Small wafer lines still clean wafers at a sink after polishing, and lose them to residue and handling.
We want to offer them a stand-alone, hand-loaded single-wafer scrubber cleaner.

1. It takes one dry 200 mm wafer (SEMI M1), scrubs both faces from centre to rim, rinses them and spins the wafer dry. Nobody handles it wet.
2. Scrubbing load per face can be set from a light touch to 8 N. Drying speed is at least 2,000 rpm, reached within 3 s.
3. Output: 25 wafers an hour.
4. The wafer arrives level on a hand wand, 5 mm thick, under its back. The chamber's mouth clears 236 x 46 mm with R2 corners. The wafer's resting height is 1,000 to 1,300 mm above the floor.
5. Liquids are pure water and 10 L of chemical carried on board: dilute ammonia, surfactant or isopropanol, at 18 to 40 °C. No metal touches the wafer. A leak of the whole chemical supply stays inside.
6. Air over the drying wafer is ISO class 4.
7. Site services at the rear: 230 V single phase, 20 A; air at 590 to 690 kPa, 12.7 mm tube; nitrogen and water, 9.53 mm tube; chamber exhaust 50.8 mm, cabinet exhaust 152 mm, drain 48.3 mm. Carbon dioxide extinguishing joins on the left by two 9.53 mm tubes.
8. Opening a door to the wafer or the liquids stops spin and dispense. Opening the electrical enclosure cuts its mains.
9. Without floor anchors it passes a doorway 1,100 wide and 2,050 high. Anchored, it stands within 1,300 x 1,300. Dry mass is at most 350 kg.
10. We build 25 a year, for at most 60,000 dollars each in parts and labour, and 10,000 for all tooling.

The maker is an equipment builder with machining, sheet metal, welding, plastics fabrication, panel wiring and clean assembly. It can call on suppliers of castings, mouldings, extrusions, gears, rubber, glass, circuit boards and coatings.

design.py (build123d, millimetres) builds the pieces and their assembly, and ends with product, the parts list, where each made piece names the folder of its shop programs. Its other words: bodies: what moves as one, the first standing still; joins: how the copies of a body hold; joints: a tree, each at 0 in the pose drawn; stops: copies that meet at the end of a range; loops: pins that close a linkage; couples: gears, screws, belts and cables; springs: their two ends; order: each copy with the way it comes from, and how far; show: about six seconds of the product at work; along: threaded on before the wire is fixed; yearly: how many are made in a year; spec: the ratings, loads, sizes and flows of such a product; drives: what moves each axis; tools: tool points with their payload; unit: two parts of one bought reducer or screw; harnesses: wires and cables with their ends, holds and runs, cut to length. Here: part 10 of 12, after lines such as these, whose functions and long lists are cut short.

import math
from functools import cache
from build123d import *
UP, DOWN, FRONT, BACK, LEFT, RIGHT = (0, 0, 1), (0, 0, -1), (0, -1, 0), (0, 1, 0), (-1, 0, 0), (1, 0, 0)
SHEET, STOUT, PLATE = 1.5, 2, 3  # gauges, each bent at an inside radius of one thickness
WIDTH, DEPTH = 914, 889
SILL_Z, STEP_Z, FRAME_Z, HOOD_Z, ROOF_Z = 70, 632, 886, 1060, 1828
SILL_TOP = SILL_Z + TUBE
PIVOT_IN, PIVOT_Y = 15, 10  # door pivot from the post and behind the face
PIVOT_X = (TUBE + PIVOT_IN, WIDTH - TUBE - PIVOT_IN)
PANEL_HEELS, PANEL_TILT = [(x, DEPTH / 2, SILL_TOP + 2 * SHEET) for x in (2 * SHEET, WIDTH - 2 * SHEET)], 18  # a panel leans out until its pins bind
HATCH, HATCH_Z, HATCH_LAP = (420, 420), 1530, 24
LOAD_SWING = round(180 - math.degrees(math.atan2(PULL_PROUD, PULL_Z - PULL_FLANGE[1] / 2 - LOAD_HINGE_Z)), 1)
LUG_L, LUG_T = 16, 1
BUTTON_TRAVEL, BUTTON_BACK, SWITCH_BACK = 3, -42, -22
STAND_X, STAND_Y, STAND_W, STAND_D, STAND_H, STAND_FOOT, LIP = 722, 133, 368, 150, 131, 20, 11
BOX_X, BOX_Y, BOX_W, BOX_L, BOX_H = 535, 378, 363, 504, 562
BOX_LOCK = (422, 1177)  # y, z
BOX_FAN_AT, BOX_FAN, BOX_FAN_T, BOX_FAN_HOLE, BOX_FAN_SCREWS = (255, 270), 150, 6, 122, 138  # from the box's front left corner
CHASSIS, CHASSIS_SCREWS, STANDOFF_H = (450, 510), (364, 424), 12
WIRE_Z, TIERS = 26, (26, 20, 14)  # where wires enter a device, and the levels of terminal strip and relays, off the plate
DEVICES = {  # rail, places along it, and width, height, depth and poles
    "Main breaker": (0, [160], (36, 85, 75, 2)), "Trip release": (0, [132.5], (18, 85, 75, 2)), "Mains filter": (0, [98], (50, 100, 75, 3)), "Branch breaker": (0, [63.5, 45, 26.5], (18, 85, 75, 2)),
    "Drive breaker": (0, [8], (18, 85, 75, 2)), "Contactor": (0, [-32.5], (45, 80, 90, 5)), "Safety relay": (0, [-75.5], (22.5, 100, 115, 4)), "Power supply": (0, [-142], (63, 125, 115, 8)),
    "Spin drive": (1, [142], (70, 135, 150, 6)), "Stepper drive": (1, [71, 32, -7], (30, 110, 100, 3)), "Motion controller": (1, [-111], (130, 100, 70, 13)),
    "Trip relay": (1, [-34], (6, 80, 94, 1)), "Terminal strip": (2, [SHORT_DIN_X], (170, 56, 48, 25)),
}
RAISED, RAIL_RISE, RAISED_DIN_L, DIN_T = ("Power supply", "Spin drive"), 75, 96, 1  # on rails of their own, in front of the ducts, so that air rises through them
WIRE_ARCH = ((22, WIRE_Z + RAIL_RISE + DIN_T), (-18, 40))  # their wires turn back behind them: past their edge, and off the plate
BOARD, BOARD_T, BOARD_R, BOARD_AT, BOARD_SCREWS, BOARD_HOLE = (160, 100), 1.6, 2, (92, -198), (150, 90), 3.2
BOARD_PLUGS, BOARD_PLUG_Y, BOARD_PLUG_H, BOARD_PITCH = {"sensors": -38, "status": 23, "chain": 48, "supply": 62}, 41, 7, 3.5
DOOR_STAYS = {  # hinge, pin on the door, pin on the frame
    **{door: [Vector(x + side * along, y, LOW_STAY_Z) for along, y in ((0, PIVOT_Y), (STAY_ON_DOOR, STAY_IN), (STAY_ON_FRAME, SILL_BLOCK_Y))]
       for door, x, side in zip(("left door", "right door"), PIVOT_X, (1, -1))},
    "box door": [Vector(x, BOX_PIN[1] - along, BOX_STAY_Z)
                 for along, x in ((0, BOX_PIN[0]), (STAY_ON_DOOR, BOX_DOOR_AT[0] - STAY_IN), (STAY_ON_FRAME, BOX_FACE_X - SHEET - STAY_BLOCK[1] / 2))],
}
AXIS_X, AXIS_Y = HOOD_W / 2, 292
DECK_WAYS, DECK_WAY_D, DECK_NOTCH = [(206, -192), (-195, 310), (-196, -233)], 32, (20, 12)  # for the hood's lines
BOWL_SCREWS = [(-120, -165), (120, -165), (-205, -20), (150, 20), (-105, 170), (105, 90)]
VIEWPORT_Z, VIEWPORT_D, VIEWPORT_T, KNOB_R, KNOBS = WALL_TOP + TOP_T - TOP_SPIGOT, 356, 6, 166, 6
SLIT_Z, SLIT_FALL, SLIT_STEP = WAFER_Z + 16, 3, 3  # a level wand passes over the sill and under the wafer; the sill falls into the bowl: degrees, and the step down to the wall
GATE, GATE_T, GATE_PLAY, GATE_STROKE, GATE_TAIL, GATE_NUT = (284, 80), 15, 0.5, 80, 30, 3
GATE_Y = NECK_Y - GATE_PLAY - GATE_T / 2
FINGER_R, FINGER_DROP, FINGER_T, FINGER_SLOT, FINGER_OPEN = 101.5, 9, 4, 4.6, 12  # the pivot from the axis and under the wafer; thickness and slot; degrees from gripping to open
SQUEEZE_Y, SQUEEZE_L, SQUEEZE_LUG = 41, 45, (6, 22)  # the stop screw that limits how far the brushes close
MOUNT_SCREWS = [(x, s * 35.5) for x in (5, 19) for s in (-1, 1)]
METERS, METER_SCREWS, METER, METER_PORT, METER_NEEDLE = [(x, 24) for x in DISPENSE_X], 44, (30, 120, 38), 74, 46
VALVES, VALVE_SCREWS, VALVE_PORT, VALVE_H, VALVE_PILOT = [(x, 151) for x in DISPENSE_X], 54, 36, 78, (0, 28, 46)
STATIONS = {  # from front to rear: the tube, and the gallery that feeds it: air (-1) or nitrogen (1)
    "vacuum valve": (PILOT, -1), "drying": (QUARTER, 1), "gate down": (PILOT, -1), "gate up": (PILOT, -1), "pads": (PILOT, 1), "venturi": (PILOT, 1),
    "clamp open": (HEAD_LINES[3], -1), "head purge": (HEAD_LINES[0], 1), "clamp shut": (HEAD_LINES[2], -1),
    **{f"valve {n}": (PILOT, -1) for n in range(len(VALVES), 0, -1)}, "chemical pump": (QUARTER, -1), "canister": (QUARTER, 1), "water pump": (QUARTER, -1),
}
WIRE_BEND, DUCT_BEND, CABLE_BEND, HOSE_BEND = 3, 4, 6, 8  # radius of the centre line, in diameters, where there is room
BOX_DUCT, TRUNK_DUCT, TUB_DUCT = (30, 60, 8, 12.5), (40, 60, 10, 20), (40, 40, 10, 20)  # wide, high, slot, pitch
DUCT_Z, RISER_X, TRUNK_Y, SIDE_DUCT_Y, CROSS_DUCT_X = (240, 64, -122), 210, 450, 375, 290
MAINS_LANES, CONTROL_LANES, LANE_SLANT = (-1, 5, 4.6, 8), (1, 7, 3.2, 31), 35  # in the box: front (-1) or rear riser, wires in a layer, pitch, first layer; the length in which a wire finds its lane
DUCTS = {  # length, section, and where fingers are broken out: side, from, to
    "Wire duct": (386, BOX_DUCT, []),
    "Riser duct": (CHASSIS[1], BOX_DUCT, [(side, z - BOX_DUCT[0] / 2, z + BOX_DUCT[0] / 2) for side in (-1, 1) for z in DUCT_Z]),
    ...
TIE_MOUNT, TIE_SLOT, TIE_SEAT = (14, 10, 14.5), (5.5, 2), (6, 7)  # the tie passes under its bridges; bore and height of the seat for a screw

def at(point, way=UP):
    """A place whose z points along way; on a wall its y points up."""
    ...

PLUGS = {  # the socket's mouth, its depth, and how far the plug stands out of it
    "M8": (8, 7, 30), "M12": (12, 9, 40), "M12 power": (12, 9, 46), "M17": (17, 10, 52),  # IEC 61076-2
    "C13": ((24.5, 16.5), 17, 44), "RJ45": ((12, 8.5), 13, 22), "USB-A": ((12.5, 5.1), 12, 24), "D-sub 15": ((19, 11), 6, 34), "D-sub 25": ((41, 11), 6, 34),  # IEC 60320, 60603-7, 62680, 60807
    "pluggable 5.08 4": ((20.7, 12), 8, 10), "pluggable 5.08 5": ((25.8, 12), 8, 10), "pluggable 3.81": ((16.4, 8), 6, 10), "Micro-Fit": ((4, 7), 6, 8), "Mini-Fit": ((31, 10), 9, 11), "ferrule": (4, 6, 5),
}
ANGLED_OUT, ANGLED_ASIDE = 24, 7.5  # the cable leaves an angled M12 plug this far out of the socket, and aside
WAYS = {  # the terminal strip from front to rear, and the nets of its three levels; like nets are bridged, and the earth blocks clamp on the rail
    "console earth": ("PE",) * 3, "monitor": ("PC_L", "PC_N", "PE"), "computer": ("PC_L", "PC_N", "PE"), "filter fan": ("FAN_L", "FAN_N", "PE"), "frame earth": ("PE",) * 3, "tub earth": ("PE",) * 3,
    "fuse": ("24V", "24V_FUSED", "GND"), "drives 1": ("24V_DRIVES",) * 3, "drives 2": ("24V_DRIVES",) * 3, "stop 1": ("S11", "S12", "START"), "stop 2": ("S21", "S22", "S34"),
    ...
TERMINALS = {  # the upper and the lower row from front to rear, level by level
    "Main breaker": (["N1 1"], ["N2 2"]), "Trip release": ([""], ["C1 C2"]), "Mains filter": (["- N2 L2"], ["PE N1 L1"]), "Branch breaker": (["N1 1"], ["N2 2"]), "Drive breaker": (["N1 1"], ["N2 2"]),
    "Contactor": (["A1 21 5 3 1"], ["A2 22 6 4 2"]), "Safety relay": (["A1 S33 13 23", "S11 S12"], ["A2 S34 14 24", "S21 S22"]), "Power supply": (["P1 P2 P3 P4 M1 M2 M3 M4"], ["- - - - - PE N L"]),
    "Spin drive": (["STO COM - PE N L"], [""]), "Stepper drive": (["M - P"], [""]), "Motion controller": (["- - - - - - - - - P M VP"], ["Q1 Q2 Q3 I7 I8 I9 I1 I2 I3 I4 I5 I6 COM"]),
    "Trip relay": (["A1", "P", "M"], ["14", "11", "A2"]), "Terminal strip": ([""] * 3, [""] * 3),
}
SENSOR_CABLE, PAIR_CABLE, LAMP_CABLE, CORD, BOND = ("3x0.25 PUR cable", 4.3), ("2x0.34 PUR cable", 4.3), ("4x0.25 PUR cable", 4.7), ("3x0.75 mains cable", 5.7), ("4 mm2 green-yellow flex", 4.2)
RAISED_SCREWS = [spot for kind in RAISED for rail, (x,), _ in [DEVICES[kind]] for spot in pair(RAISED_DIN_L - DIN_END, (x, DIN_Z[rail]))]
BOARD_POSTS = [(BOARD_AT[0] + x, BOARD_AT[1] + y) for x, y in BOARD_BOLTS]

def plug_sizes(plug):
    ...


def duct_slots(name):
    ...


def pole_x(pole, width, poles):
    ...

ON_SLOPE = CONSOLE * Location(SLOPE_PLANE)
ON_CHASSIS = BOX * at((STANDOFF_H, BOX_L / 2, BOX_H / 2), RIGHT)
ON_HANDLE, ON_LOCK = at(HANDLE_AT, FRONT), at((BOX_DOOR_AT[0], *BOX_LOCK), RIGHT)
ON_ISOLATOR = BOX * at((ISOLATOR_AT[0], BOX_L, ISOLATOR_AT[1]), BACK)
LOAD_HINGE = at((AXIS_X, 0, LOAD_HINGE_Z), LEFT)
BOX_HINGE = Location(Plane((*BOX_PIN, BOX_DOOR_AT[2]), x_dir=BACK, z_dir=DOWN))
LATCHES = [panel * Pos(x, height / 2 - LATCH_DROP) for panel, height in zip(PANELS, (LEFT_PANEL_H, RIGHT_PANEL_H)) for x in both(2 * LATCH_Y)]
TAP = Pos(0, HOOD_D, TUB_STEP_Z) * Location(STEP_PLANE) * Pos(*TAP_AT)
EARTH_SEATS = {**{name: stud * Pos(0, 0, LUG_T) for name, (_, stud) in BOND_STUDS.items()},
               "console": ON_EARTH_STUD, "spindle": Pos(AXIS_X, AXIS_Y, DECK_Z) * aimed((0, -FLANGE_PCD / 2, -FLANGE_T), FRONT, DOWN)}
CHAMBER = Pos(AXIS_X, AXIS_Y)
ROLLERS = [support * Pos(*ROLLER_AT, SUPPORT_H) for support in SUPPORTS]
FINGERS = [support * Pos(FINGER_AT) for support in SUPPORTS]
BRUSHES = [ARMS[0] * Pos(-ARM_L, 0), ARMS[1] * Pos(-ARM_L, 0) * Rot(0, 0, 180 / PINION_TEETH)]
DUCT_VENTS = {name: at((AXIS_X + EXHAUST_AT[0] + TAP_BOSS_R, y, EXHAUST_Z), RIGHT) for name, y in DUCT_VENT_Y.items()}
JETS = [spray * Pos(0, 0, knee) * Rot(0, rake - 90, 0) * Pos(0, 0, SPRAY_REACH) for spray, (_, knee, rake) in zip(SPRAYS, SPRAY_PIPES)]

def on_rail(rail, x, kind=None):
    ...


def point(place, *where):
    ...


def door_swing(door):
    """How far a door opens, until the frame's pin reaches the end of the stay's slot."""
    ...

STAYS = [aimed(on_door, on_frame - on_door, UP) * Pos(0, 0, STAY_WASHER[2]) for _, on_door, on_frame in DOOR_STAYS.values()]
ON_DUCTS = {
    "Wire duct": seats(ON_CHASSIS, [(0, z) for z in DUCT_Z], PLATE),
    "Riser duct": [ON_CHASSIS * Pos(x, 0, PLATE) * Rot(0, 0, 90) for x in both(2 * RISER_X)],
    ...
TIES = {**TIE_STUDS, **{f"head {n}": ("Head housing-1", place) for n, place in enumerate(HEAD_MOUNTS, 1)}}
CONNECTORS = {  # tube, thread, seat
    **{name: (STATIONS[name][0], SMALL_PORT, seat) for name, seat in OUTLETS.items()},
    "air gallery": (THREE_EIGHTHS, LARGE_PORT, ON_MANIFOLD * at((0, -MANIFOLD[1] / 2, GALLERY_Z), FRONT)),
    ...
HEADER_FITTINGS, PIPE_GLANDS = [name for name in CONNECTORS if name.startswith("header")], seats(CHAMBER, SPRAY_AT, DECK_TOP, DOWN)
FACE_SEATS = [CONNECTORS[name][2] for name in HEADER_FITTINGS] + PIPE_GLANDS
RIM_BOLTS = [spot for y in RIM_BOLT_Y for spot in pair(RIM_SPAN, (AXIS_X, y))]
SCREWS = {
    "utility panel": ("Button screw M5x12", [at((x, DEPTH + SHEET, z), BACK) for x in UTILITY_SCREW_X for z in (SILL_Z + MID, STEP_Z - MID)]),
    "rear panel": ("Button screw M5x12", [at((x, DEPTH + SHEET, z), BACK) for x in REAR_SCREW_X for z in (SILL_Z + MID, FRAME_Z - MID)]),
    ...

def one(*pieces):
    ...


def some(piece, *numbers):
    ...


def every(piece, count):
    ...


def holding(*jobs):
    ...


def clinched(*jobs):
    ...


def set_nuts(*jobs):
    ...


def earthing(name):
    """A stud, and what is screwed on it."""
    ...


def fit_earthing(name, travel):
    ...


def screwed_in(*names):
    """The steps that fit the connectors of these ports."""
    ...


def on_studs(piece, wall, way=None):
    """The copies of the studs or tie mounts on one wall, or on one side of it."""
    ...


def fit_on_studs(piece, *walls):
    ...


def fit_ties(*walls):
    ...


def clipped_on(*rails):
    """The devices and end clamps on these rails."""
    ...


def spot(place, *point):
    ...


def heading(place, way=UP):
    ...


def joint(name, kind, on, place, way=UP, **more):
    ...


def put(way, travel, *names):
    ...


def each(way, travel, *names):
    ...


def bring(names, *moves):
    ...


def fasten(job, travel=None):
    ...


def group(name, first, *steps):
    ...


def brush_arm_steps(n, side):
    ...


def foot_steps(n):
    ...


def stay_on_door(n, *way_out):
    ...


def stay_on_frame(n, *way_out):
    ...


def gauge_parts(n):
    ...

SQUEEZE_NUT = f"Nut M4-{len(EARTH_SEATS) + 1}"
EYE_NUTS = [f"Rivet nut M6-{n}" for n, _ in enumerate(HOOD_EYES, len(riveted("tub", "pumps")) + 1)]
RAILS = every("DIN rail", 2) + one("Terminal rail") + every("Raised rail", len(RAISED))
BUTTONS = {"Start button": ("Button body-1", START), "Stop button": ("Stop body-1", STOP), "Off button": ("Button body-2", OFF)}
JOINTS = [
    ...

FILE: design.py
    joint("gate", "slide", "frame", CHAMBER * Pos(0, GATE_Y, SLIT_Z), DOWN, range=[0, GATE_STROKE]),

    *[joint(f"roller {n}", "hinge", "spin", place) for n, place in enumerate(ROLLERS, 1)],
    *[joint(f"finger {n}", "hinge", "spin", place, FRONT, range=[0, FINGER_OPEN], holds_by="load") for n, place in enumerate(FINGERS, 1)],  # centrifugal force shuts them on the wafer
    joint("load door", "hinge", "frame", LOAD_HINGE, DOWN, range=[0, LOAD_SWING], holds_by="hand"),
    joint("left door", "hinge", "frame", Pos(PIVOT_X[0], PIVOT_Y, SILL_TOP), DOWN, range=[0, door_swing("left door")], after={"door handle": 90}),
    joint("door handle", "hinge", "left door", ON_HANDLE, DOWN, range=[0, 90], holds_by=one("Door handle", "Handle base")),
    joint("right door", "hinge", "frame", Pos(PIVOT_X[1], PIVOT_Y, SILL_TOP), range=[0, door_swing("right door")]),
    joint("box door", "hinge", "frame", BOX_HINGE, DOWN, range=[0, door_swing("box door")], after={"box lock": 90}),
    *[joint(f"{door} stay", "hinge", door, place) for door, place in zip(DOOR_STAYS, STAYS)],
    joint("box lock", "hinge", "box door", ON_LOCK, range=[0, 90], holds_by=one("Lock insert", "Lock housing")),
    # the side panels have no hinge: they lean out on their lower edge, and lift off two pins
    joint("left panel", "hinge", "frame", Pos(PANEL_HEELS[0]), FRONT, range=[0, PANEL_TILT], after={"latch 1": 90, "latch 2": 90}, lifts_off=True, holds_by="hand"),
    joint("right panel", "hinge", "frame", Pos(PANEL_HEELS[1]), BACK, range=[0, PANEL_TILT], after={"latch 3": 90, "latch 4": 90}, lifts_off=True, holds_by="hand"),
    *[joint(f"latch {n}", "hinge", "left panel" if n < 3 else "right panel", place, range=[0, 90], holds_by=[f"Latch barrel-{n}", f"Latch cup-{n}"]) for n, place in enumerate(LATCHES, 1)],
    # only the stop button stays in; start and off spring back
    *[joint(name.lower(), "slide", "frame", place, DOWN, range=[0, BUTTON_TRAVEL], holds_by=[f"{name}-1", body]) for name, (body, place) in BUTTONS.items()],
    joint("isolator knob", "hinge", "frame", ON_ISOLATOR, range=[0, 90], holds_by=one("Isolator knob", "Isolator")),
]

ORDER = [
    # frame
    {"put": ["Spill tray-1"]}, put(UP, 40, *every("Tray wall", 3)), put(DOWN, 20, "Tray boss-1"),
    put(FRONT, 60, "Front sill-1"), put(BACK, 60, "Rear sill-1"), put(LEFT, 60, "Side sill-1"), put(RIGHT, 60, "Side sill-2"),
    put(UP, 20, *every("Panel pin", 4)), put(UP, 60, "Short post-1", "Mullion-1", *every("Corner post", 3)), put(DOWN, 30, *every("Foot plug", 4)),
    *each(FRONT, 60, *one("Step rail", "Riser", "Head rail")), put(BACK, 60, "Rear step rail-1", "Rear top rail-1"), put(UP, 20, *every("Post cap", 4)), put(DOWN, 20, "Post cap-5"),
    put(UP, 320, *every("Tub rail", 2)), put(UP, 60, "Top rail-1"),
    group("partition", "Partition-1", put(LEFT, 10, *clinched("trunk duct")), put(BACK, 20, "Partition drip lip-1")), bring(["@partition"], (100, 0, 0), (0, -DEPTH, 0)), put(UP, 60, "Top rail-2"),
    put(LEFT, 50, "Panel stop-1", "Switch bracket-1"), put(RIGHT, 50, "Panel stop-2"), *each(UP, 60, *one("Wet plinth", "Dry plinth", "Canister ring")),
    put(UP, 20, *every("Sill block", 2), *every("Pivot boss", 2)), put(DOWN, 20, *some("Pivot boss", 3, 4)), *fit_on_studs("Clip stud", "Partition-1", "Head rail-1", *every("Tub rail", 2)),
    *fit_earthing("frame", 20), *set_nuts("utility panel", "rear panel", "tub", "box", "pumps", "float switch", "computer"),
    *[step for n in range(1, 5) for step in foot_steps(n)], put(DOWN, 10, "Drain cock-1"),
    # bays
    put(RIGHT, 20, "Grommet-1", *every("Slot grommet", 2), *every("Small grommet", 2)), *fit_on_studs("Tie mount", "Partition-1", "Head rail-1", *every("Tub rail", 2)),
    put(FRONT, 50, "Door magnet-3", "Door switch-2"), fasten("bay magnet"), put(BACK, 30, "Nut M12-2"), put(LEFT, 50, "Door switch-3"), put(RIGHT, 30, "Nut M12-3"),
    put(RIGHT, 20, "Trunk duct-1"), fasten("trunk duct"),
    put(LEFT, 20, *every("Line comb", 2)), fasten("wet combs"), put(RIGHT, 20, *every("Lead guide", 2)), fasten("dry combs"), put(RIGHT, 20, *every("Panel pillar", 4)), fasten("pillars"),
    group("wet panel", "Plumbing panel-1", put(LEFT, 40, "Filter-1", "Water filter-1"), fasten("filters")), put(LEFT, 620, "@wet panel"), fasten("plumbing panel"),
    group("header", "Water header-1", *[put(heading(CONNECTORS[name][2]), 10, f"Fitting O ring-{n}") for n, name in enumerate(HEADER_FITTINGS, 1)], *screwed_in(*HEADER_FITTINGS)),
    group("meters", "Meter panel-1", put(LEFT, 40, *every("Flow meter", len(METERS)), *every("Valve", len(VALVES))), fasten("meters and valves"), put(LEFT, 40, "@header"), fasten("header")),
    bring(["@meters"], (-180, 0, 0), (0, 0, 20), (-440, 0, 0)), fasten("meter panel"),
    group("manifold", "Solenoid manifold-1", *screwed_in(*STATIONS, "air gallery", "nitrogen gallery"), put(BACK, 10, "Port plug-1"),
          put(RIGHT, 20, "Latching valve-1", *every("Solenoid valve", len(STATIONS) - 1)), fasten("solenoids")),
    group("dry panel", "Air panel-1", *each(RIGHT, 80, "@manifold", "Valve strip-1"), fasten("manifold"),
          put(RIGHT, 80, *every("Regulator", 2), *one("Dump valve", "Venturi", "Force regulator", "Drying filter", "Pad filter")), fasten("air parts"),
          *[bring(step["put"], [10 * v for v in step["from"]], (80, 0, 0)) for unit in ("air", "nitrogen", "dump") for step in screwed_in(f"{unit} in", f"{unit} out")]),
    put(RIGHT, 340, "@dry panel"), fasten("air panel"),
    put(UP, 60, "Float switch-1", "Pump-1", "Water pump-1"), fasten("pumps", 150), fasten("float switch"), *screwed_in("pump 1", "pump 2"),
    *each(UP, 60, "Canister-1", "Canister valve-1"), bring(["Computer-1"], (0, 0, 10), (300, 0, 0)), fasten("computer"),
    # tub
    group("duct", "Exhaust duct-1", *each(BACK, 20, "Tap boss-1", "Hose barb-1"), put(RIGHT, 20, *some("Tap boss", 2, 3))),
    group("step", "Tub step-1", *fit_earthing("hood strap", 20), *fit_on_studs("Clip stud", "Tub step-1")),
    group("tub", "Tub side-1", put(RIGHT, 10, *clinched("side duct")), *fit_earthing("tub", 20), *fit_earthing("spindle strap", 20), put(LEFT, 20, "Loop bracket-1"), *fit_on_studs("Clip stud", "Tub side-1"),
          put(FRONT, 60, "@duct"), put(BACK, 20, "Exhaust collar-1"),
          put(DOWN, 20, "Tub floor-1"), put((-1, -1, 0), 40, "Tub front-1"), put(UP, 340, "Duct bar-1", "Separator bar-1"), *fit_on_studs("Clip stud", "Tub front-1"),
          put(UP, 240, "@step"), put(UP, 170, *every("Deck ledge", 2)), put(UP, 50, *every("Tub ledge", 2)), *set_nuts("deck", "hood"), put(UP, 20, *some("Panel pin", 5, 6)),
          put(LEFT, 20, "Grommet-2", "Slot grommet-3"), put(UP, 20, "Line grip-1"),
          *[bring(on_studs("Tie mount", wall, way), tuple(Vector(way) * 60), (0, 0, 320)) for wall, way in (("Tub front-1", RIGHT), ("Tub front-1", BACK), ("Tub side-1", LEFT))],
          *[bring(names, (-60, 0, 0), (0, 0, 320)) for names in (some("Line comb", 3, 4), ["Side duct-1"], holding("side duct"))], fasten("tub combs"),
          put(FRONT, 80, "Cross duct-1"), fasten("cross duct", 120),
          put(FRONT, 60, "Vacuum separator-1"), fasten("separator", 80), *screwed_in(*DUCT_VENTS),
          put(LEFT, 40, "Bulkhead fitting-2"), *each(RIGHT, 120, "Nut M16-2", "Fire nozzle-2"),
          put(heading(TAP), 30, "Pressure tap-1"), bring(["Nut M12-6"], heading(TAP, (0, 0, -30)), (100, 0, 0))),
    bring(["@tub"], (-5, 0, 0), (0, -50, 0), (0, 0, 300)),
    *[bring([screw], (0, 0, 22), (AXIS_X - seat.position.X, AXIS_Y - seat.position.Y, 0), (0, 0, 450)) for screw, seat in zip(holding("tub"), SCREWS["tub"][1])],
    group("trap", "Drain trap-1", put(BACK, 40, "Outlet pipe-1")), put(BACK, 350, "@trap"), put(UP, 850, "Down pipe-1"),
    put(UP, 40, "Exhaust coupling-1", "Drain coupling-1"), put(UP, 60, *every("Hose clip", 4)),
    # process module, built on a bench; its belts are endless, and slip on while their motors are loose; the wafer comes last of all, through the slit
    group("bowl", "Bowl floor-1", put(UP, 160, *one("Spindle tower", "Arm standpipe", "Slot coaming", "Exhaust stub", "Drain stub")),
          *each(UP, 320, "Brush bay-1", "Bowl wall-1"), put(FRONT, 60, "Slit neck-1"), put(UP, 280, "Exhaust baffle-1"), put(FRONT, 10, "Gate seal-1")),
    group("rotor", "Spindle shaft-1", put(DOWN, 130, "Spin rotor-1"), put(DOWN, 60, "Spindle inner ring-1", "Spindle outer ring-1")),
    group("spindle cap", "Spindle cap-1", put(UP, 20, "Bearing O ring-1")),
    group("seal cap", "Seal cap-1", put(UP, 20, "Lip seal-1")),
    group("spindle", "Spindle housing-1", put(DOWN, 90, "Spin stator-1"), put(DOWN, 240, "@rotor"), *each(DOWN, 60, "Preload washer-1", "@spindle cap"), fasten("spindle cap"),
          put(UP, 70, "Spindle inner ring-2", "Spindle outer ring-2"), put(UP, 50, "@seal cap"), fasten("seal cap"),
          put(DOWN, 40, "Encoder-1", "Encoder hub-1"), fasten("encoder"), put(DOWN, 20, "Union body-1", "Union rotor-1"),
          put(BACK, 40, "Union stay-1"), fasten("union stay"), fasten("union"), put(RIGHT, 20, "Motor gland-1"), *each(DOWN, 20, *holding("spindle earth"), *earthing("spindle")[1:])),
    group("hub", "Chuck hub-1", put(UP, 60, "Splash ring-1")),
    *[group(f"support {n}", f"Wafer support-{n}", put(heading(place, RIGHT), 20, f"Edge finger-{n}"), put(heading(place, FRONT), 25, f"Finger pin-{n}")) for n, place in enumerate(FINGERS, 1)],
    group("chuck", "Spin plate-1", *[put(heading(place), 10, name) for place, name in zip(SCREWS["passages"][1], holding("passages"))],
          put(UP, 10, *every("Support O ring", 4)), put(UP, 20, *[f"@support {n}" for n in range(1, 5)]), put(DOWN, 20, *every("Counterweight", 4)), fasten("supports"),
          *[put(UP, 25, *every(piece, 4)) for piece in ("Wafer pad", "Rim roller", "Roller pin")], fasten("rollers")),
    group("screw set", "Carriage-1", put(FRONT, 120, "Ball screw-1", "Ball nut-1"), fasten("ball nut"), put(FRONT, 60, "Front buffer-1"), put(BACK, 40, "Rear buffer-1"),
          put(FRONT, 50, "Screw support-1", "Support inner ring-1"), put(BACK, 40, "Screw support-2", "Support inner ring-2"), put(FRONT, 20, "Shaft coupling-1")),
    group("traverse motor", "Traverse motor mount-1", put(FRONT, 30, "Stepper case-2", "Stepper shaft-2"), fasten("traverse motor")),
    brush_arm_steps(1, "upper"), brush_arm_steps(2, "lower"),
    group("linkage", "@lower arm", put(BACK, 30, "Head pulley-1"), fasten("head pulley"), put(UP, 40, "@upper arm"), put(LEFT, 30, "Crosshead-1"),
          put(FRONT, 20, "Link pin-3", "Link pin-4"), put(LEFT, 20, "Clamp cylinder-1", "Clamp rod-1")),
    group("brush motor", "Brush motor plate-1", put(FRONT, 30, "Stepper case-1", "Stepper shaft-1"), fasten("brush motor"), put(BACK, 30, "Motor pulley-1"), fasten("brush motor pulley")),
    group("column", "Head column-1", put(DOWN, 140, "Slot cover-1"), put(UP, 20, "Column flange-1"), put(DOWN, 20, "Line grip-2"), put(RIGHT, 10, "Column key-1")),
    group("stop screw", *holding("squeeze"), put(RIGHT, SQUEEZE_L, SQUEEZE_NUT)), group("head cover", "Head cover-1", put(BACK, 10, "Axle cap-1")),
    *[group(f"brush {n}", f"Brush core-{n}", put(BACK, 10, f"V ring-{n}"), put(FRONT, 160, f"Brush sponge-{n}")) for n in (1, 2)],
    group("head", "Head housing-1", put(BACK, 70, *on_studs("Tie mount", "Head housing-1")), fasten("head ties"),
          put(BACK, 70, *every("Pivot axle", 2)), put(BACK, 220, "@linkage"), fasten("clamp cylinder"), put(LEFT, SQUEEZE_L, "@stop screw"),
          put(BACK, 70, "@brush motor"), put(BACK, 30, *every("Washer M3", len(MOUNT_SCREWS))), fasten("brush motor plate"), {"put": ["Head belt-1"], "in_place": "wound"},
          *each(BACK, 20, "Head gasket-1", "@head cover"), fasten("head cover"), *each(DOWN, 20, "Column gasket-1", "@column"), fasten("column"),
          put(FRONT, 160, *every("Slot shield", 2)), *[put(heading(place, LEFT), 20, f"Drive pin-{n}") for n, place in enumerate(BRUSHES, 1)],
          *each(FRONT, 160, "@brush 1", "@brush 2"), put(FRONT, 10, *every("Tip shield", 2)), fasten("upper brush"), fasten("lower brush")),
    group("arm drive", "Arm housing-1", put(DOWN, 20, "Arm inner ring-1", "Arm outer ring-1"), put(UP, 50, "Arm bearing spacer-1"), put(UP, 20, "Arm inner ring-2", "Arm outer ring-2"),
          put(DOWN, 20, "Arm motor plate-1"), put(UP, 70, *one("Arm stepper case", "Arm stepper shaft")), fasten("arm motor"), put(DOWN, 30, "Motor pulley-2"), fasten("arm motor pulley")),
    group("rinse arm", "Arm shaft-1", put(UP, 20, "Rinse pipe-1"), put(DOWN, 250, "Arm cap-1"), put(DOWN, 20, "Rinse nozzle-1")),
    *[group(f"{side} spray", f"{side.title()} spray pipe-1", put(heading(jet), 20, tip)) for side, jet, tip in zip(("upper", "lower"), JETS, every("Spray nozzle", 2))],
    group("brush spray", "Brush spray pipe-1", put(FRONT, 10, "Pipe plug-1")),
    group("process module", "Deck-1", put(UP, 20, *every("Deck grommet", len(DECK_WAYS))), put(UP, 90, "@bowl"), put(DOWN, 10, *every("Washer M5", len(BOWL_SCREWS))), fasten("bowl"),
          put(DOWN, 140, "Gate cylinder-1", "Gate rod-1"), bring(["Nut M16-7"], (0, 0, 115), (0, -40, 0)),
          *[bring([name], (0, 0, 20), (0, -40, 0)) for name in one("Nut M6", "Floating joint", "Gate")], put(LEFT, 40, "Gate guide-1"), put(RIGHT, 40, "Gate guide-2"), fasten("gate guides"),
          put(DOWN, 300, "@spindle"), fasten("spindle"), *screwed_in("gate 1", "gate 2", "union gas"), put(RIGHT, 10, "Vacuum valve-1"),
          put(DOWN, 40, "Home switch-1", *every("Guide rail", 2)), fasten("guide rails"), fasten("home switch"), put(BACK, 110, *every("Runner block", 2)),
          put(DOWN, 80, "@screw set"), fasten("runners"), fasten("screw supports"), put(FRONT, 30, "@traverse motor"), fasten("traverse mount"),
          put(UP, 220, "O ring-1"), put(UP, 260, "@hub"), fasten("hub", 40), put(UP, 220, "O ring-2"), put(UP, 220, "@chuck"), fasten("spin plate"),
          put(UP, 280, "Way cover-1"), fasten("way cover rear"), put(UP, 400, "@head"), fasten("column clamp"),
          *[bring(names, (0, off, 0), (0, 0, 15), (0, -244 - off, 0), (60, 0, 0), (0, 0, 220)) for names, off in ((holding("way cover front"), -10), (some("Nut M3", 3, 4), 6))],
          put(DOWN, 60, "@arm drive"), fasten("arm housing"), put(UP, 420, "@rinse arm"),
          *each(DOWN, 50, "Arm spacer-1", "Arm pulley-1"), fasten("arm pulley"), {"put": ["Arm belt-1"], "in_place": "wound"},
          put(DOWN, 40, *every("Fitting O ring", len(FACE_SEATS))[len(HEADER_FITTINGS):]), put(DOWN, 40, *every("Pipe gland", 3)), *each(UP, 380, "@lower spray", "@upper spray", "@brush spray"),
          put(DOWN, 30, *one("Spray tee", "Rinse union"), *every("Spray union", 2)), put(UP, 140, "Wafer-1")),
    group("bowl top", "Bowl top-1", put(UP, 40, "Wash elbow-1", *every("Hose saddle", 2))),
    group("viewport", "Viewport-1", put(UP, 30, "Purge elbow-1"), put(DOWN, 20, "Purge nut-1")),
    bring(["Side duct lid-1"], (-30, 0, 0), (0, 0, 320)), bring(["Cross duct lid-1"], (0, -8, 0), (0, 0, 320)),  # when the tub's cables are in
    put(UP, 320, "@process module"), fasten("deck"), bring(on_studs("Tie mount", "Tub step-1"), (0, -20, 0), (0, 0, 120)),
    *each(UP, 30, "@bowl top", "@viewport"), put(UP, 30, *every("Thumb screw", KNOBS)),
    # hood
    group("load door", "Load door-1", put(FRONT, 30, "Flush pull-1"), put(BACK, 30, "Door doubler-1", *every("Strike", 2))),
    group("hood side", "Hood side-1", put(FRONT, 20, *clinched("rear hatch")), *fit_earthing("hood", 20), *fit_on_studs("Clip stud", "Hood side-1")),
    group("hood", "Hood front-1", put(BACK, 30, "Fixed hinge leaf-1", "Door hinge leaf-1"), put(BACK, 40, "Door jamb-1"), put((1, 1, 0), 40, "@hood side"),
          put(UP, 660, "Hood raceway-1"), put(UP, 500, "Switch bracket-2"), *fit_on_studs("Clip stud", "Hood front-1"),
          put(UP, 20, "Hood roof-1"), put(DOWN, 40, *every("Hood ledge", 2)), *set_nuts("top cover"), put(UP, 20, *EYE_NUTS),
          *[bring(on_studs("Tie mount", wall), *off, (0, 0, -760)) for wall, *off in (("Hood front-1", (60, 0, 0)), ("Hood side-1", (0, -60, 0), (60, 0, 0)))],
          put(FRONT, 50, "Door switch-1", *every("Door magnet", 2)), fasten("jamb magnets", 60), put(BACK, 30, "Nut M12-1"), put(FRONT, 40, "@load door"),
          put(BACK, 50, "Door switch-4"), put(FRONT, 30, "Nut M12-4"),
          put(BACK, 30, "Window gasket-1"), put(BACK, 30, "Window wire-1", *every("Window glass", 2)), put(BACK, 30, "Window gasket-2"),
          put(BACK, 100, *every("Window rail", 2)), put(BACK, 100, *every("Window stile", 2)), fasten("window"),
          put(FRONT, 30, *one("Lamp base", "Green lens", "Amber lens", "Red lens", "Lamp cap")), fasten("lamp", 100),
          put(RIGHT, 30, "Flame detector-1"), fasten("flame detector"), put(LEFT, 40, "Bulkhead fitting-1"), *each(RIGHT, 30, "Nut M16-1", "Fire nozzle-1"),
          put(DOWN, 780, "Filter fan unit-1"), fasten("filter fan"), put(UP, 20, *every("Cover spacer", 4)), put(UP, 30, "Top cover-1"), fasten("top cover")),
    put(UP, 280, "@hood"),
    *[bring([screw], (0, 0, 22), (math.copysign(40, AXIS_X - x), 0, 0), (0, 0, HATCH_Z - HOOD_Z), (math.copysign(150, AXIS_X - x), 0, 0), (0, 300, 0)) for screw, (x, _) in zip(holding("hood"), RIM_BOLTS)],
    put(FRONT, 20, "Warning plate-1"),
    # console
    group("stand", "Monitor stand-1", put(FRONT, 120, "Keyboard tray-1")),
    group("console", "Console skin-1", put(DOWN, 10, *clinched("stand")), put(LEFT, 50, "Left cheek-1"), put(RIGHT, 50, "Right cheek-1"), put(UP, 10, *every("Clinch nut M6", 4)),
          *fit_ties("Console skin-1", "Right cheek-1"), put(UP, 20, "Grommet-3"), fasten("earth stud"), *each(LEFT, 50, *earthing("console")[1:]),
          put(FRONT, 20, "Wide card holder-1", "Narrow card holder-1"), fasten("card holder"), put(BACK, 10, *every("Nut M3", 2)), put(RIGHT, 300, "Status card-1"),
          *[put(heading(ON_SLOPE), 80, *gauge_parts(n)) for n in (1, 2)], put(heading(ON_SLOPE, DOWN), 70, *every("Gauge ring", 2)),
          put(heading(ON_SLOPE), 20, "Stop plate-1", *every("Legend plate", 2), *every("Gauge tag", 2)),
          *[put(heading(ON_SLOPE), 60, body, f"{name}-1") for name, (body, _) in BUTTONS.items()],
          put(heading(ON_SLOPE, DOWN), 50, *some("Nut M22", 3, 4, 5)), put(UP, 30, "@stand"), fasten("stand")),
    put(RIGHT, 400, "@console"), fasten("left cheek", 330), fasten("right cheek", 70),
    # electrical box
    group("box door", "Box door-1", put(LEFT, 30, "Stay pad-3"), *stay_on_door(3),
          put(BACK, 20, "Door hinge leaf-2", "Screwed hinge leaf-1"), *fit_earthing("door", 30),
          put(RIGHT, 40, "Lock housing-1", "Lock insert-1"), *each(LEFT, 30, "Strike-4", "Nut M22-2")),
    group("box roof", "Box roof-1", put(DOWN, 10, *clinched("box fan")), *fit_on_studs("Clip stud", "Box roof-1")), group("box floor", "Box floor-1", put(DOWN, 10, *clinched("gland plate"))),
    group("box", "Box wrap-1", *fit_on_studs("Clip stud", "Box wrap-1"), put(DOWN, 20, "@box floor"), put(UP, 20, "@box roof"), put(RIGHT, 20, "Box face-1"),
          bring(["Box block-1"], (0, 0, 40), (60, 0, 0)), put(LEFT, 20, *every("Standoff M4", 4)),
          put(BACK, 20, "Isolator hasp-1"), put(FRONT, 40, *clinched("box hinge")), *fit_earthing("door strap", 40), *fit_earthing("box", 40),
          *[bring(on_studs("Tie mount", wall, way), tuple(Vector(way) * 60), (0, 0, drop), (340, 0, 0)) for wall, way, drop in (("Box wrap-1", BACK, -60), ("Box wrap-1", FRONT, -10), ("Box roof-1", DOWN, -10))]),
    put(UP, 60, "@box"), fasten("box", 60), *[bring([name], (0, 0, 60), (340, 0, 0)) for name in one("Gland seal", "Gland plate")], bring(holding("gland plate"), (0, 0, 70), (340, 0, 0)),
    group("chassis", "Chassis plate-1", put(LEFT, 20, *every("Standoff M3", len(BOARD_POSTS)), *clinched("rails", "raised rails", "wire duct", "riser duct")),
          put(RIGHT, 30, "Terminal rail-1", *every("DIN rail", 2)), fasten("rails"),
          put(FRONT, 420, *clipped_on(*RAILS[:3])), put(RIGHT, 120, *every("Rail pillar", len(RAISED_SCREWS))), put(RIGHT, 60, *RAILS[3:]), fasten("raised rails", 60),
          put(FRONT, 140, *clipped_on(RAILS[3])), put(BACK, 140, *clipped_on(RAILS[4])), put(RIGHT, 30, "Interlock board-1"), fasten("board"),
          put(RIGHT, 240, *every("Wire duct", 3), *every("Riser duct", 2)), fasten("wire duct"), fasten("riser duct"), put(RIGHT, 180, *every("Wire duct lid", 3), *every("Riser duct lid", 2))),
    put(RIGHT, 400, "@chassis"), fasten("chassis"), put(RIGHT, 30, "Door switch-5"), bring(["Nut M12-5"], (-30, 0, 0), (0, 30, -50), (60, 0, 0)),
    put(BACK, 20, "Mains gland-1"), put(FRONT, 60, "Nut M16-6"), put(FRONT, 70, "Isolator-1", "Isolator knob-1"), put(BACK, 40, "Nut M22-6"),
    bring(["Stay washer-6"], (0, 0, 25), (60, 0, 0)), put(RIGHT, 20, "Box gasket-1"), bring(["@box door"], (0, 2, 0), (80, 0, 0)), fasten("box hinge"),
    *[bring([name], (-70, 0, 0), (0, BOX_Y + BOX_FAN_AT[1] - BOX_LOCK[0], 0), (0, 0, BOX_H)) for name in ("Short cam-2", *holding("box cam"))],
    *stay_on_frame(3, (-100, -100, 0), (0, 0, BOX_H)), put(UP, 60, "Box fan-1"), fasten("box fan"),
    put(UP, 30, *one("Monitor foot", "Monitor", "Screen")), bring(["Keyboard-1"], (0, 0, LIP), (0, -180, 0)), bring(["Mouse-1"], (0, 0, 10), (0, -220, 0)),
    # the trunk and the hatch are shut when the cables and hoses are in
    put(RIGHT, 280, "Trunk duct lid-1"), put(BACK, 20, "Rear hatch-1"), fasten("rear hatch"),
    # panels and doors
    *[step for side, way, heel, numbers, lips in (("left", LEFT, PANEL_HEELS[0], (1, 2), one("Side drip lip")), ("right", RIGHT, PANEL_HEELS[1], (3, 4), [])) for step in (
        group(f"{side} panel", f"{side.title()} panel-1", *each(RIGHT, 30, *lips), *[put(way, 60, f"Latch cup-{n}", f"Latch barrel-{n}") for n in numbers]),
        {**bring([f"@{side} panel"], (way[0], 0, 12), (60 * way[0], 0, 0)), "turn": {"at": list(heel), "axis": [0, way[0], 0], "angle": 8}},
        bring(some("Long cam", *numbers), (-50 * way[0], 0, 0), (0, 0, -50), (0, -700, 0)), fasten(f"{side} cams"))],
    group("left door", "Left door-1", put(BACK, 30, "Stay pad-1", "End drip lip-1"), *stay_on_door(1, (0, 80, 0)), put(FRONT, 40, "Handle base-1", "Door handle-1"), put(BACK, 30, "Nut M22-1")),
    group("right door", "Right door-1", *each(BACK, 30, "Stay pad-2", "Strike-3"), *stay_on_door(2)),
    put(UP, 10, *every("Pivot washer", 2), *some("Stay washer", 4, 5)), *each(FRONT, 60, "@left door", "@right door"), put(UP, 20, *every("Pivot screw", 2)), put(DOWN, 20, *some("Pivot screw", 3, 4)),
    *[step for n, aside in ((1, -112), (2, 112)) for step in stay_on_frame(n, (0, 30, 0), (aside, 0, 0), (0, DEPTH, 0))],
    *[bring([name], (0, 40, 0), (-100, 0, 0), (0, DEPTH, 0)) for name in ("Short cam-1", *holding("door cam"))],
    group("utility panel", "Utility panel-1", put(FRONT, 20, "End drip lip-2"), put(BACK, 40, "Bulkhead fitting-3"), *each(FRONT, 60, "Nut M16-3", "Inlet valve-1")), put(BACK, 120, "@utility panel"), fasten("utility panel"),
    group("rear panel", "Rear panel-1", put(BACK, 40, "Bulkhead fitting-4", "Air fitting-1"), put(FRONT, 30, "Nut M16-4", "Nut M16-5")), put(BACK, 60, "@rear panel"), fasten("rear panel"),
]

# Supplies
#   230 V 20 A, one phase, 4 mm2: cord, gland, isolator Q0, main breaker Q1, mains filter Z1, and the links between Q2 to Q5, in twin ferrules
#   230 V 6 A, 1.5 mm2: Q2 for the 24 V supply G1; Q3 for computer 250 W and monitor 35 W; Q4 for the filter fan 70 W; cords of 0.75 mm2 from the terminal strip on
#   230 V 10 A, 1.5 mm2: Q5 and contactor K1 for the spin drive T4
#   24 V 10 A, limited by G1, 1.5 mm2: controller A1, the strip's fuse, and through K1 the stepper drives T1 to T3 and the controller's valve outputs
#   24 V 3.15 A, behind that fuse, 0.5 mm2 and cables of 0.25 or 0.34: interlock board, safety relay K2, trip relay K3 and release Q6, box fan, sensors
#   earth, 4 mm2: terminal strip, and from it a stud each on box, box door, frame, console, tub, spindle housing and hood; the other doors and panels carry nothing electric
# Loads
#   spin motor 750 W and its encoder: T4, limited to 2500 rpm, which brakes by shorting the windings when it loses power
#   arm motor with its encoder, traverse and brush motors, 1.3 A each: T1, T2, T3; the screens of all motor and encoder cables are earthed at the drives
#   solenoid manifold 0.5 A, signal tower 0.2 A: the controller's short-circuit-proof outputs
#   home, gate and vacuum switches: the controller's inputs; the open gate also takes the spin drive's torque off
#   load door switch, those of left door, left panel and hatch in series, float switch, flame detector and both exhaust gauges: interlock board
#   box door switch: as the door opens, its signal output pulls K3, whose contact fires the trip release, which throws the main breaker
#   stop, start and off buttons: K2; it and the interlock board drop the contactor
#   air dump valve 0.1 A: K2; without air the pumps stop and the liquid valves shut
TUB_WIRED, PIPED, PANEL_WIRED = (holding(job)[0] for job in ("tub", "deck", "riser duct"))  # the steps after which lines are laid
BOX_WIRED, FIELD_WIRED = "Nut M22-6", "Mouse-1"


def rounded(vector, digits=2):
    return [round(v, digits) + 0 for v in Vector(vector)]


def end(on, by, mouth, **more):
    """A plug, terminal or fitting; it comes out along the mouth's z, and the pins of a flat plug lie along x."""
    row = {"row": heading(mouth, RIGHT)} if isinstance(plug_sizes(by)[0], tuple) else {}
    return {**({"on": on} if on else {}), "by": by, "at": rounded(point(mouth)), "out": heading(mouth), **row, **more}


def ferrules(on, place, way, pins):
    middle = sum((Vector(pin) for pin in pins.values()), Vector()) / len(pins)
    return end(on, "ferrule", place * at(middle, way), pins={name: rounded(point(place, pin)) for name, pin in pins.items()})


def lug(name):
    stud = {"console": holding("earth stud"), "spindle": holding("spindle earth")}.get(name, earthing(name))[0]
    return {"on": stud, "drawn": earthing(name)[2], "by": "ring M4", "at": spot(EARTH_SEATS[name], 0, -LUG_L, 4), "out": heading(EARTH_SEATS[name], FRONT)}


def hold(where, along, **how):
    return {**how, "at": rounded(where), "along": list(along)}


def bundle(*kinds):
    sizes = [d for _, d in kinds]
    return sum(sizes) if len(sizes) < 3 else 1.2 * math.hypot(*sizes)


def ties(d, *names, **more):
    return {name: hold(point(TIES[name][1], 0, 0, TIE_MOUNT[2] + d / 2), heading(TIES[name][1], RIGHT), tie=f"Tie mount-{list(TIES).index(name) + 1}", **more) for name in names}


def tie_row(row):
    return [name for name in TIES if name.rpartition(" ")[0] == row]


def onto(axes):
    """A move to these coordinates of the next end or hold."""
    return dict.fromkeys(axes)


def free_end(station):
    """Where a line leaves a plug, terminal or hold, and which way."""
    where = Vector(station["at"])
    if "out" not in station:
        return where, Vector(station["along"])
    if "exit" in station:
        return where + Vector(station["out"]) * ANGLED_OUT + Vector(station["exit"]) * ANGLED_ASIDE, Vector(station["exit"])
    return where + Vector(station["out"]) * plug_sizes(station["by"])[2], Vector(station["out"])


def corners_of(first, moves, last, radius):
    """The corners between two ends or holds; a move is a point, or names the coordinates that change."""
    path, goal = [free_end(first)[0]], free_end(last)[0]
    for move in [*moves, goal]:
        if isinstance(move, dict):
            move = [value if axis not in move else there if move[axis] is None else move[axis] for axis, value, there in zip("xyz", path[-1], goal)]
        if (Vector(move) - path[-1]).length > 0.5:
            path.append(Vector(move))
    leads = []
    for station, here, onward in ((first, path[0], path[1]), (last, path[-1], path[-2])):
        way, chord = free_end(station)[1], onward - here
        way = -way if "out" not in station and way.dot(chord) < 0 else way
        leads.append([here + way * min(radius, chord.length / 3)] * (way.get_angle(chord) > 3))
    return path[:1] + leads[0] + path[1:-1] + leads[1] + path[-1:]


def bent(path, radius):
    """The length of a path whose corners are rounded as far as they have room, and points on its bends."""
    legs = [b - a for a, b in zip(path, path[1:])]
    turns = [0, *[math.radians(a.get_angle(b)) for a, b in zip(legs, legs[1:])], 0]
    room = [leg.length / (math.tan(a / 2) + math.tan(b / 2) + 1e-9) for leg, a, b in zip(legs, turns, turns[1:])]
    length, points = sum(leg.length for leg in legs), path[:1]
    for n, turn in enumerate(turns):
        if turn > 0.02:
            r, way_in, way_out = min(radius, room[n - 1], room[n]), legs[n - 1].normalized(), legs[n].normalized()
            cut = r * math.tan(turn / 2)
            length += r * turn - 2 * cut
            for on_bend in (path[n] - way_in * cut, path[n] + (way_out - way_in).normalized() * cut * math.tan(turn / 4), path[n] + way_out * cut):
                points += [on_bend] * (min((on_bend - points[-1]).length, (on_bend - path[-1]).length) > 6)
    return length, points[1:]


def run(radius, *way, **more):
    """Ends and holds by name, and the moves between them; it is cut to the length of that path, unless a cut is given."""
    return radius, way, more


def dressed(radius, *way):
    return run(radius, *way, dressed=True)

def duct_of(path):
    """Names the duct in which most of a path lies, if there is one."""
    steps = [tuple(a + (b - a) * (k / count)) for a, b in zip(path, path[1:]) for count in [math.ceil((b - a).length / 5)] for k in range(count)]
    for name, places in ON_DUCTS.items():
        length, (width, height, _, _), _ = DUCTS[name]
        boxes = [list(map(sorted, zip(point(place, -length / 2, -width / 2, 0), point(place, length / 2, width / 2, height)))) for place in places]
        inside = [sum(all(low < v < high for v, (low, high) in zip(step, box)) for step in steps) for box in boxes]
        if 2 * sum(inside) > len(steps) + 3:
            return {"in": f"{name}-{inside.index(max(inside)) + 1}"}
    return {}


def harness(name, after, ends, holds, runs, wires=(), cables=()):
    """One that is laid in the tub's ducts, before the module goes in, is tied and plugged with the other field cables."""
    if after == TUB_WIRED:
        ends, holds = ({key: {**station, "after": FIELD_WIRED} if "by" in station or "tie" in station else station for key, station in table.items()} for table in (ends, holds))
    stations, laid = {**ends, **holds}, []
    for radius, (first, *way), more in runs:
        via, moves, whole, more = [first], [], [], dict(more)
        cut = more.pop("cut", None)
        for step in way:
            if not isinstance(step, str):
                moves.append(step)
                continue
            path = corners_of(stations[via[-1]], moves, stations[step], radius)
            length, points = bent(path, radius)
            via, moves, whole = [*via, math.ceil(2 * round(length, 1)) / 2 if cut is None else cut, *map(rounded, path[1:-1] if "dressed" in more else points), step], [], whole + path
        laid.append({"via": via, **more, **(duct_of(whole) if "dressed" in more else {})})
    ends = {key: {word: value for word, value in plug.items() if "board" not in plug or word in ("board", "ref", "keyed")} for key, plug in ends.items()}
    return {"name": name, "after": after, "ends": ends, "holds": holds, "runs": laid, "wires": list(wires), "cables": list(cables)}


def cable(kind, start, finish, *cores, **more):
    return {"kind": kind[0], "d": kind[1], "from": start, "to": finish, **({"cores": [list(core) for core in cores]} if cores else {}), **more}


def straight(cores):
    """The same cores beyond a plug pair."""
    return [(net, pin, pin, *rest) for net, _, pin, *rest in cores]


# The chassis is wired on the bench: single wires with ferrules, mains at the back of the ducts and by the front riser, 24 V before them and by the rear riser
TAGS = {"Q1": ("Main breaker", 0), **{f"Q{n + 2}": ("Branch breaker", n) for n in range(3)}, "Q5": ("Drive breaker", 0), "Q6": ("Trip release", 0), "Z1": ("Mains filter", 0), "G1": ("Power supply", 0),
        "K1": ("Contactor", 0), "K2": ("Safety relay", 0), "K3": ("Trip relay", 0), "A1": ("Motion controller", 0), **{f"T{n + 1}": ("Stepper drive", n) for n in range(3)}, "T4": ("Spin drive", 0)}
INTERLOCKS = ("load door", "hatch", "float switch", "flame detector", "gauge 1", "gauge 2")
HEADERS = {"J1": ("supply", 2), "J2": ("sensors", len(INTERLOCKS) + 2), "J3": ("status", len(INTERLOCKS) + 1), "J4": ("chain", 2)}
ON_PLATE, FEED, BRANCH_WIRE = ON_CHASSIS * Pos(0, 0, PLATE), ("4 mm2 black", "4 mm2 light-blue"), ("1.5 mm2 black", "1.5 mm2 light-blue")
POWER, RETURN, SIGNAL, COMMON, EARTH = "1.5 mm2 blue", "1.5 mm2 white-blue", "0.5 mm2 blue", "0.5 mm2 white-blue", "1.5 mm2 green-yellow"
WIRE_D, BOND_BEND, SENSOR_BEND = {"0.5": 1.7, "1.5": 3, "4": 4.2}, WIRE_BEND * BOND[1], CABLE_BEND * SENSOR_CABLE[1]
MAINS_WIRES = [  # net, from, to, wire, amps; the strip's terminals go by their way and level
    *[(f"{net}_{pole}", *ends, size, amps) for net, live, neutral, sizes, amps in (
        ("ISOLATED", ("Q0.L", "Q1.1"), ("Q0.N", "Q1.N1"), FEED, 7), ("MAIN", ("Q1.2", "Z1.L1"), ("Q1.N2", "Z1.N1"), FEED, 7), ("BUS", ("Z1.L2", "Q3.1"), ("Z1.N2", "Q3.N1"), FEED, 7),
        *[("BUS", (f"{a}.1", f"{b}.1"), (f"{a}.N1", f"{b}.N1"), FEED, amps) for a, b, amps in (("Q3", "Q5", 5.7), ("Q5", "Q2", 1.5), ("Q2", "Q4", 0.3))],  # no link turns between neighbours
        ("SUPPLY", ("Q2.2", "G1.L"), ("Q2.N2", "G1.N"), BRANCH_WIRE, 1.2), ("PC", ("Q3.2", "computer.1"), ("Q3.N2", "computer.2"), BRANCH_WIRE, 1.3),
        ("FAN", ("Q4.2", "filter fan.1"), ("Q4.N2", "filter fan.2"), BRANCH_WIRE, 0.3), ("DRIVE", ("Q5.2", "K1.1"), ("Q5.N2", "K1.3"), BRANCH_WIRE, 4.2),
        ("SPIN", ("K1.2", "T4.L"), ("K1.4", "T4.N"), BRANCH_WIRE, 4.2)) for pole, ends, size in zip("LN", (live, neutral), sizes)],
    ("PE", "Q0.PE", "console earth.1", BOND[0], 0), ("PE", "tub earth.1", "stud.1", BOND[0], 0),
    ("PE", "frame earth.1", "Z1.PE", BOND[0], 0), ("PE", "frame earth.2", "G1.PE", EARTH, 0), ("PE", "tub earth.2", "T4.PE", EARTH, 0), ("PE>GND", "console earth.2", "G1.M4", EARTH, 0),
]
CONTROL_WIRES = [
    ("24V", "G1.P1", "fuse.1", POWER, 1.3), ("24V", "G1.P2", "A1.P", POWER, 0.6), ("24V", "G1.P3", "K1.5", POWER, 4.4), ("GND", "G1.M1", "fuse.3", RETURN, 5.2), ("GND", "G1.M2", "A1.M", RETURN, 1.1),
    ("24V_DRIVES", "K1.6", "drives 1.1", POWER, 4.4), ("24V_DRIVES", "drives 1.2", "A1.VP", POWER, 0.5),
    *[wire for n, way in enumerate(("off", "gauge 1", "gauge 2"), 1) for wire in (("24V_DRIVES", f"drives 2.{n}", f"T{n}.P", POWER, 1.3), ("GND", f"{way}.3", f"T{n}.M", RETURN, 1.3))],
    # safety circuit: both channels of the stop button; the contactor's mirror contact in the start loop; its coil behind the board's chain
    *[(net, f"K2.{net}", way, SIGNAL, 0.03) for net, way in (("S11", "stop 1.1"), ("S12", "stop 1.2"), ("S21", "stop 2.1"), ("S22", "stop 2.2"), ("S34", "stop 2.3"))],
    ("S33", "K2.S33", "K1.21", SIGNAL, 0.03), ("START", "K1.22", "stop 1.3", SIGNAL, 0.03), ("RELAY_ON", "off.1", "K2.A1", SIGNAL, 0.1), ("GND", "vacuum switch.3", "K2.A2", COMMON, 0.1),
    ("24V_FUSED", "gauge 1.2", "K2.13", SIGNAL, 0.25), ("CHAIN0", "K2.14", "J4.2", SIGNAL, 0.25), ("CHAIN6", "J4.1", "K1.A1", SIGNAL, 0.25), ("GND", "left door.3", "K1.A2", COMMON, 0.25),
    ("24V_FUSED", "gauge 2.2", "K2.23", SIGNAL, 0.1), ("DUMP", "K2.24", "dump valve.1", SIGNAL, 0.1),
    ("24V_FUSED", "home switch.2", "fan.1", SIGNAL, 0.2), ("GND", "home switch.3", "fan.2", COMMON, 0.2),
    # trip circuit
    ("24V_FUSED", "load door.2", "K3.11", SIGNAL, 0.03), ("GND", "load door.3", "K3.A2", COMMON, 0.03), ("TRIP", "K3.14", "Q6.C1", SIGNAL, 0), ("GND", "flame detector.3", "Q6.C2", COMMON, 0),
    # interlock board
    ("24V_FUSED>INLET", "dump valve.2", "J1.1", SIGNAL, 0.1), ("GND", "dump valve.3", "J1.2", COMMON, 0.2), ("+24V", "J2.1", "float switch.2", SIGNAL, 0.03),
    *[(WAYS[way][0], f"{way}.1", f"J2.{n + 1}", SIGNAL, 0.03) for n, way in enumerate(INTERLOCKS, 1)],
    *[(f"{WAYS[way][0]}_OK", f"J3.{n}", f"A1.I{n}", SIGNAL, 0.01) for n, way in enumerate(INTERLOCKS, 1)], ("GND", "J3.7", "A1.COM", COMMON, 0.05),
    ("GUARD_1", "left door.1", "left panel.2", SIGNAL, 0.05), ("GUARD_2", "left panel.1", "hatch.2", SIGNAL, 0.04),
    # controller; the gate's two wires share a twin ferrule
    *[(WAYS[way][0], f"{way}.1", f"A1.I{n}", SIGNAL, 0.02) for n, way in enumerate(("vacuum switch", "gate switch", "home switch"), 7)],
    ("GATE_SHUT", "A1.I8", "T4.STO", SIGNAL, 0.01), ("GND", "gate switch.3", "T4.COM", COMMON, 0.01),
    *[(net, f"A1.Q{n}", f"signal tower.{n}", SIGNAL, 0.06) for n, net in enumerate(WAYS["signal tower"], 1)],
]


def terminal(name, side=1):
    """Its device, its place on the plate, and whether it faces up (1) or down."""
    tag, pin = name.split(".")
    kind, copy = TAGS.get(tag, ("Terminal strip", 0))
    rail, places, (width, height, _, poles) = DEVICES[kind]
    if tag in WAYS:
        pole, tier = list(WAYS).index(tag), int(pin) - 1
    else:
        side, tier, pole = next((side, tier, row.split().index(pin)) for side, rows in zip((1, -1), TERMINALS[kind]) for tier, row in enumerate(rows) if pin in row.split())
    where = point(ON_PLATE.inverse() * on_rail(rail, places[copy], kind), pole_x(pole, width, poles), side * height / 2, TIERS[tier])
    return f"{kind}-{copy + 1}", where, side


def terminals(*names, side=1):
    """One end for the cores of a cable; its pins are numbered in this order."""
    found = [terminal(name, side) for name in names]
    return ferrules(found[0][0], ON_PLATE, (0, found[0][2], 0), {str(n): where for n, (_, where, _) in enumerate(found, 1)})


def through_slot(x, d):
    """The nearest place at which a wire passes between a duct's fingers."""
    slot, play = min(duct_slots("Wire duct"), key=lambda slot: abs(slot - x)), (BOX_DUCT[2] - d) / 2 - 0.3
    return min(max(x, slot - play), slot + play)


def tail(name, d):
    """A wire's end on the chassis: its name and pin, the end, its duct, and its corners on the plate as far as the duct's middle."""
    tag, pin = name.split(".")
    if tag in HEADERS:
        plug, poles = HEADERS[tag]
        mouth = Vector(BOARD_AT[0] + BOARD_PLUGS[plug], BOARD_AT[1] + BOARD_PLUG_Y, STANDOFF_H - PLATE + BOARD_T + BOARD_PLUG_H)
        x, z = through_slot(mouth.X + pole_x(int(pin) - 1, poles * BOARD_PITCH, poles), d), mouth.Z + 24 + 1.5 * int(pin)
        header = end("", "pluggable 3.81", ON_PLATE * at(mouth), board="Interlock board-1", ref=tag, keyed=f"coding pin and label {tag}")
        return tag, pin, header, 2, [Vector(mouth.X, mouth.Y, z), Vector(x, DUCT_Z[2] - BOX_DUCT[0] / 2 - 2, z), Vector(x, DUCT_Z[2], z)]
    _, where, side = terminal(name)
    duct, x = min(range(len(DUCT_Z)), key=lambda n: abs(DUCT_Z[n] - where.Y)), through_slot(where.X, d)
    if where.Z > RAIL_RISE:
        corners = [Vector(along, where.Y + side * past, z) for along, (past, z) in zip((where.X, x), WIRE_ARCH)]
    elif tag in WAYS:
        corners = [where + (0, side * (PLUGS["ferrule"][2] + d / 2 + 0.5), 0), Vector(x, DUCT_Z[duct] - side * BOX_DUCT[0] / 2, where.Z)] * (x != where.X)
    else:  # it slants straight through the slot
        corners = [where + (0, side * (PLUGS["ferrule"][2] + d), 0)]
        x += (x - where.X) / (2 * abs(DUCT_Z[duct] - corners[0].Y) / BOX_DUCT[0] - 1)
    return name.replace(".", ":"), "1", terminals(name), duct, [*corners, Vector(x, DUCT_Z[duct] + side * 1.5 * d * (tag in WAYS), (corners or [where])[-1].Z)]


def on_plate(*corners):
    return [point(ON_PLATE, corner) for corner in corners]


def along_duct(lanes, number, duct, corners, goal):
    """Carries a tail on in its own lane as far as this x, if it has far enough to go."""
    _, count, pitch, floor = lanes
    (layer, column), reach = divmod(number, count), goal - corners[-1].X
    slant = math.copysign(LANE_SLANT, reach)
    return corners + [Vector(x, DUCT_Z[duct] + pitch * (column + 0.5 - count / 2), floor + pitch * layer) for x in (corners[-1].X + slant, goal - slant) if abs(reach) > 3 * LANE_SLANT]


def panel_harness(name, lanes, table, ends, holds, runs, leads):
    """In the riser the wires run as one bundle. Leads to what is off the chassis go by a tie or end, a duct, and where they enter it."""
    (riser, _, _, floor), wires, laid, filled = lanes, [], {}, [0] * len(DUCT_Z)
    forks = {f"riser {n}": Vector(riser * RISER_X, DUCT_Z[duct] + side * BOX_DUCT[0] * 0.75, floor + 10) for n, (duct, side) in enumerate(((0, -1), (1, 1), (1, -1), (2, 1)), 1)}
    for number, (net, *names, size, amps) in enumerate(table):
        d, sides, pins = WIRE_D[size.split()[0]], [], []
        for pin in names:
            if pin.split(".")[0] in leads:
                station, duct, *entry = leads[pin.split(".")[0]]
                corners = [Vector(*corner, WIRE_Z + 5 * (number % 3 - 1)) for corner in entry]
            else:
                station, pole, ends[station], duct, corners = tail(pin, d)
                pin = f"{station}.{pole}"
            sides, pins = sides + [(duct, station, corners)], pins + [pin]
        (upper, a, out), (lower, b, home) = sorted(sides, key=lambda side: side[0])
        legs = [(a, upper, out, b, home)]
        if upper != lower:
            legs = [(station, duct, corners, fork, [Vector(forks[fork].X, DUCT_Z[duct], forks[fork].Z)])
                    for station, duct, corners, fork in ((a, upper, out, f"riser {2 * upper + 1}"), (b, lower, home, f"riser {2 * lower}"))]
        for first, duct, corners, last, beyond in legs:
            way = along_duct(lanes, filled[duct], duct, corners, beyond[-1].X)
            filled[duct] += len(way) > len(corners)
            laid[first, last] = dressed(BOND_BEND if first in holds else WIRE_BEND * d, first, *on_plate(*way, *beyond[::-1]), last)
        wires.append([net, *pins, size, amps])
    holds = {**holds, **{fork: hold(point(ON_PLATE, where), UP) for fork, where in forks.items()}}
    return harness(name, PANEL_WIRED, ends, holds, [*laid.values(), dressed(0, *forks), *runs], wires)
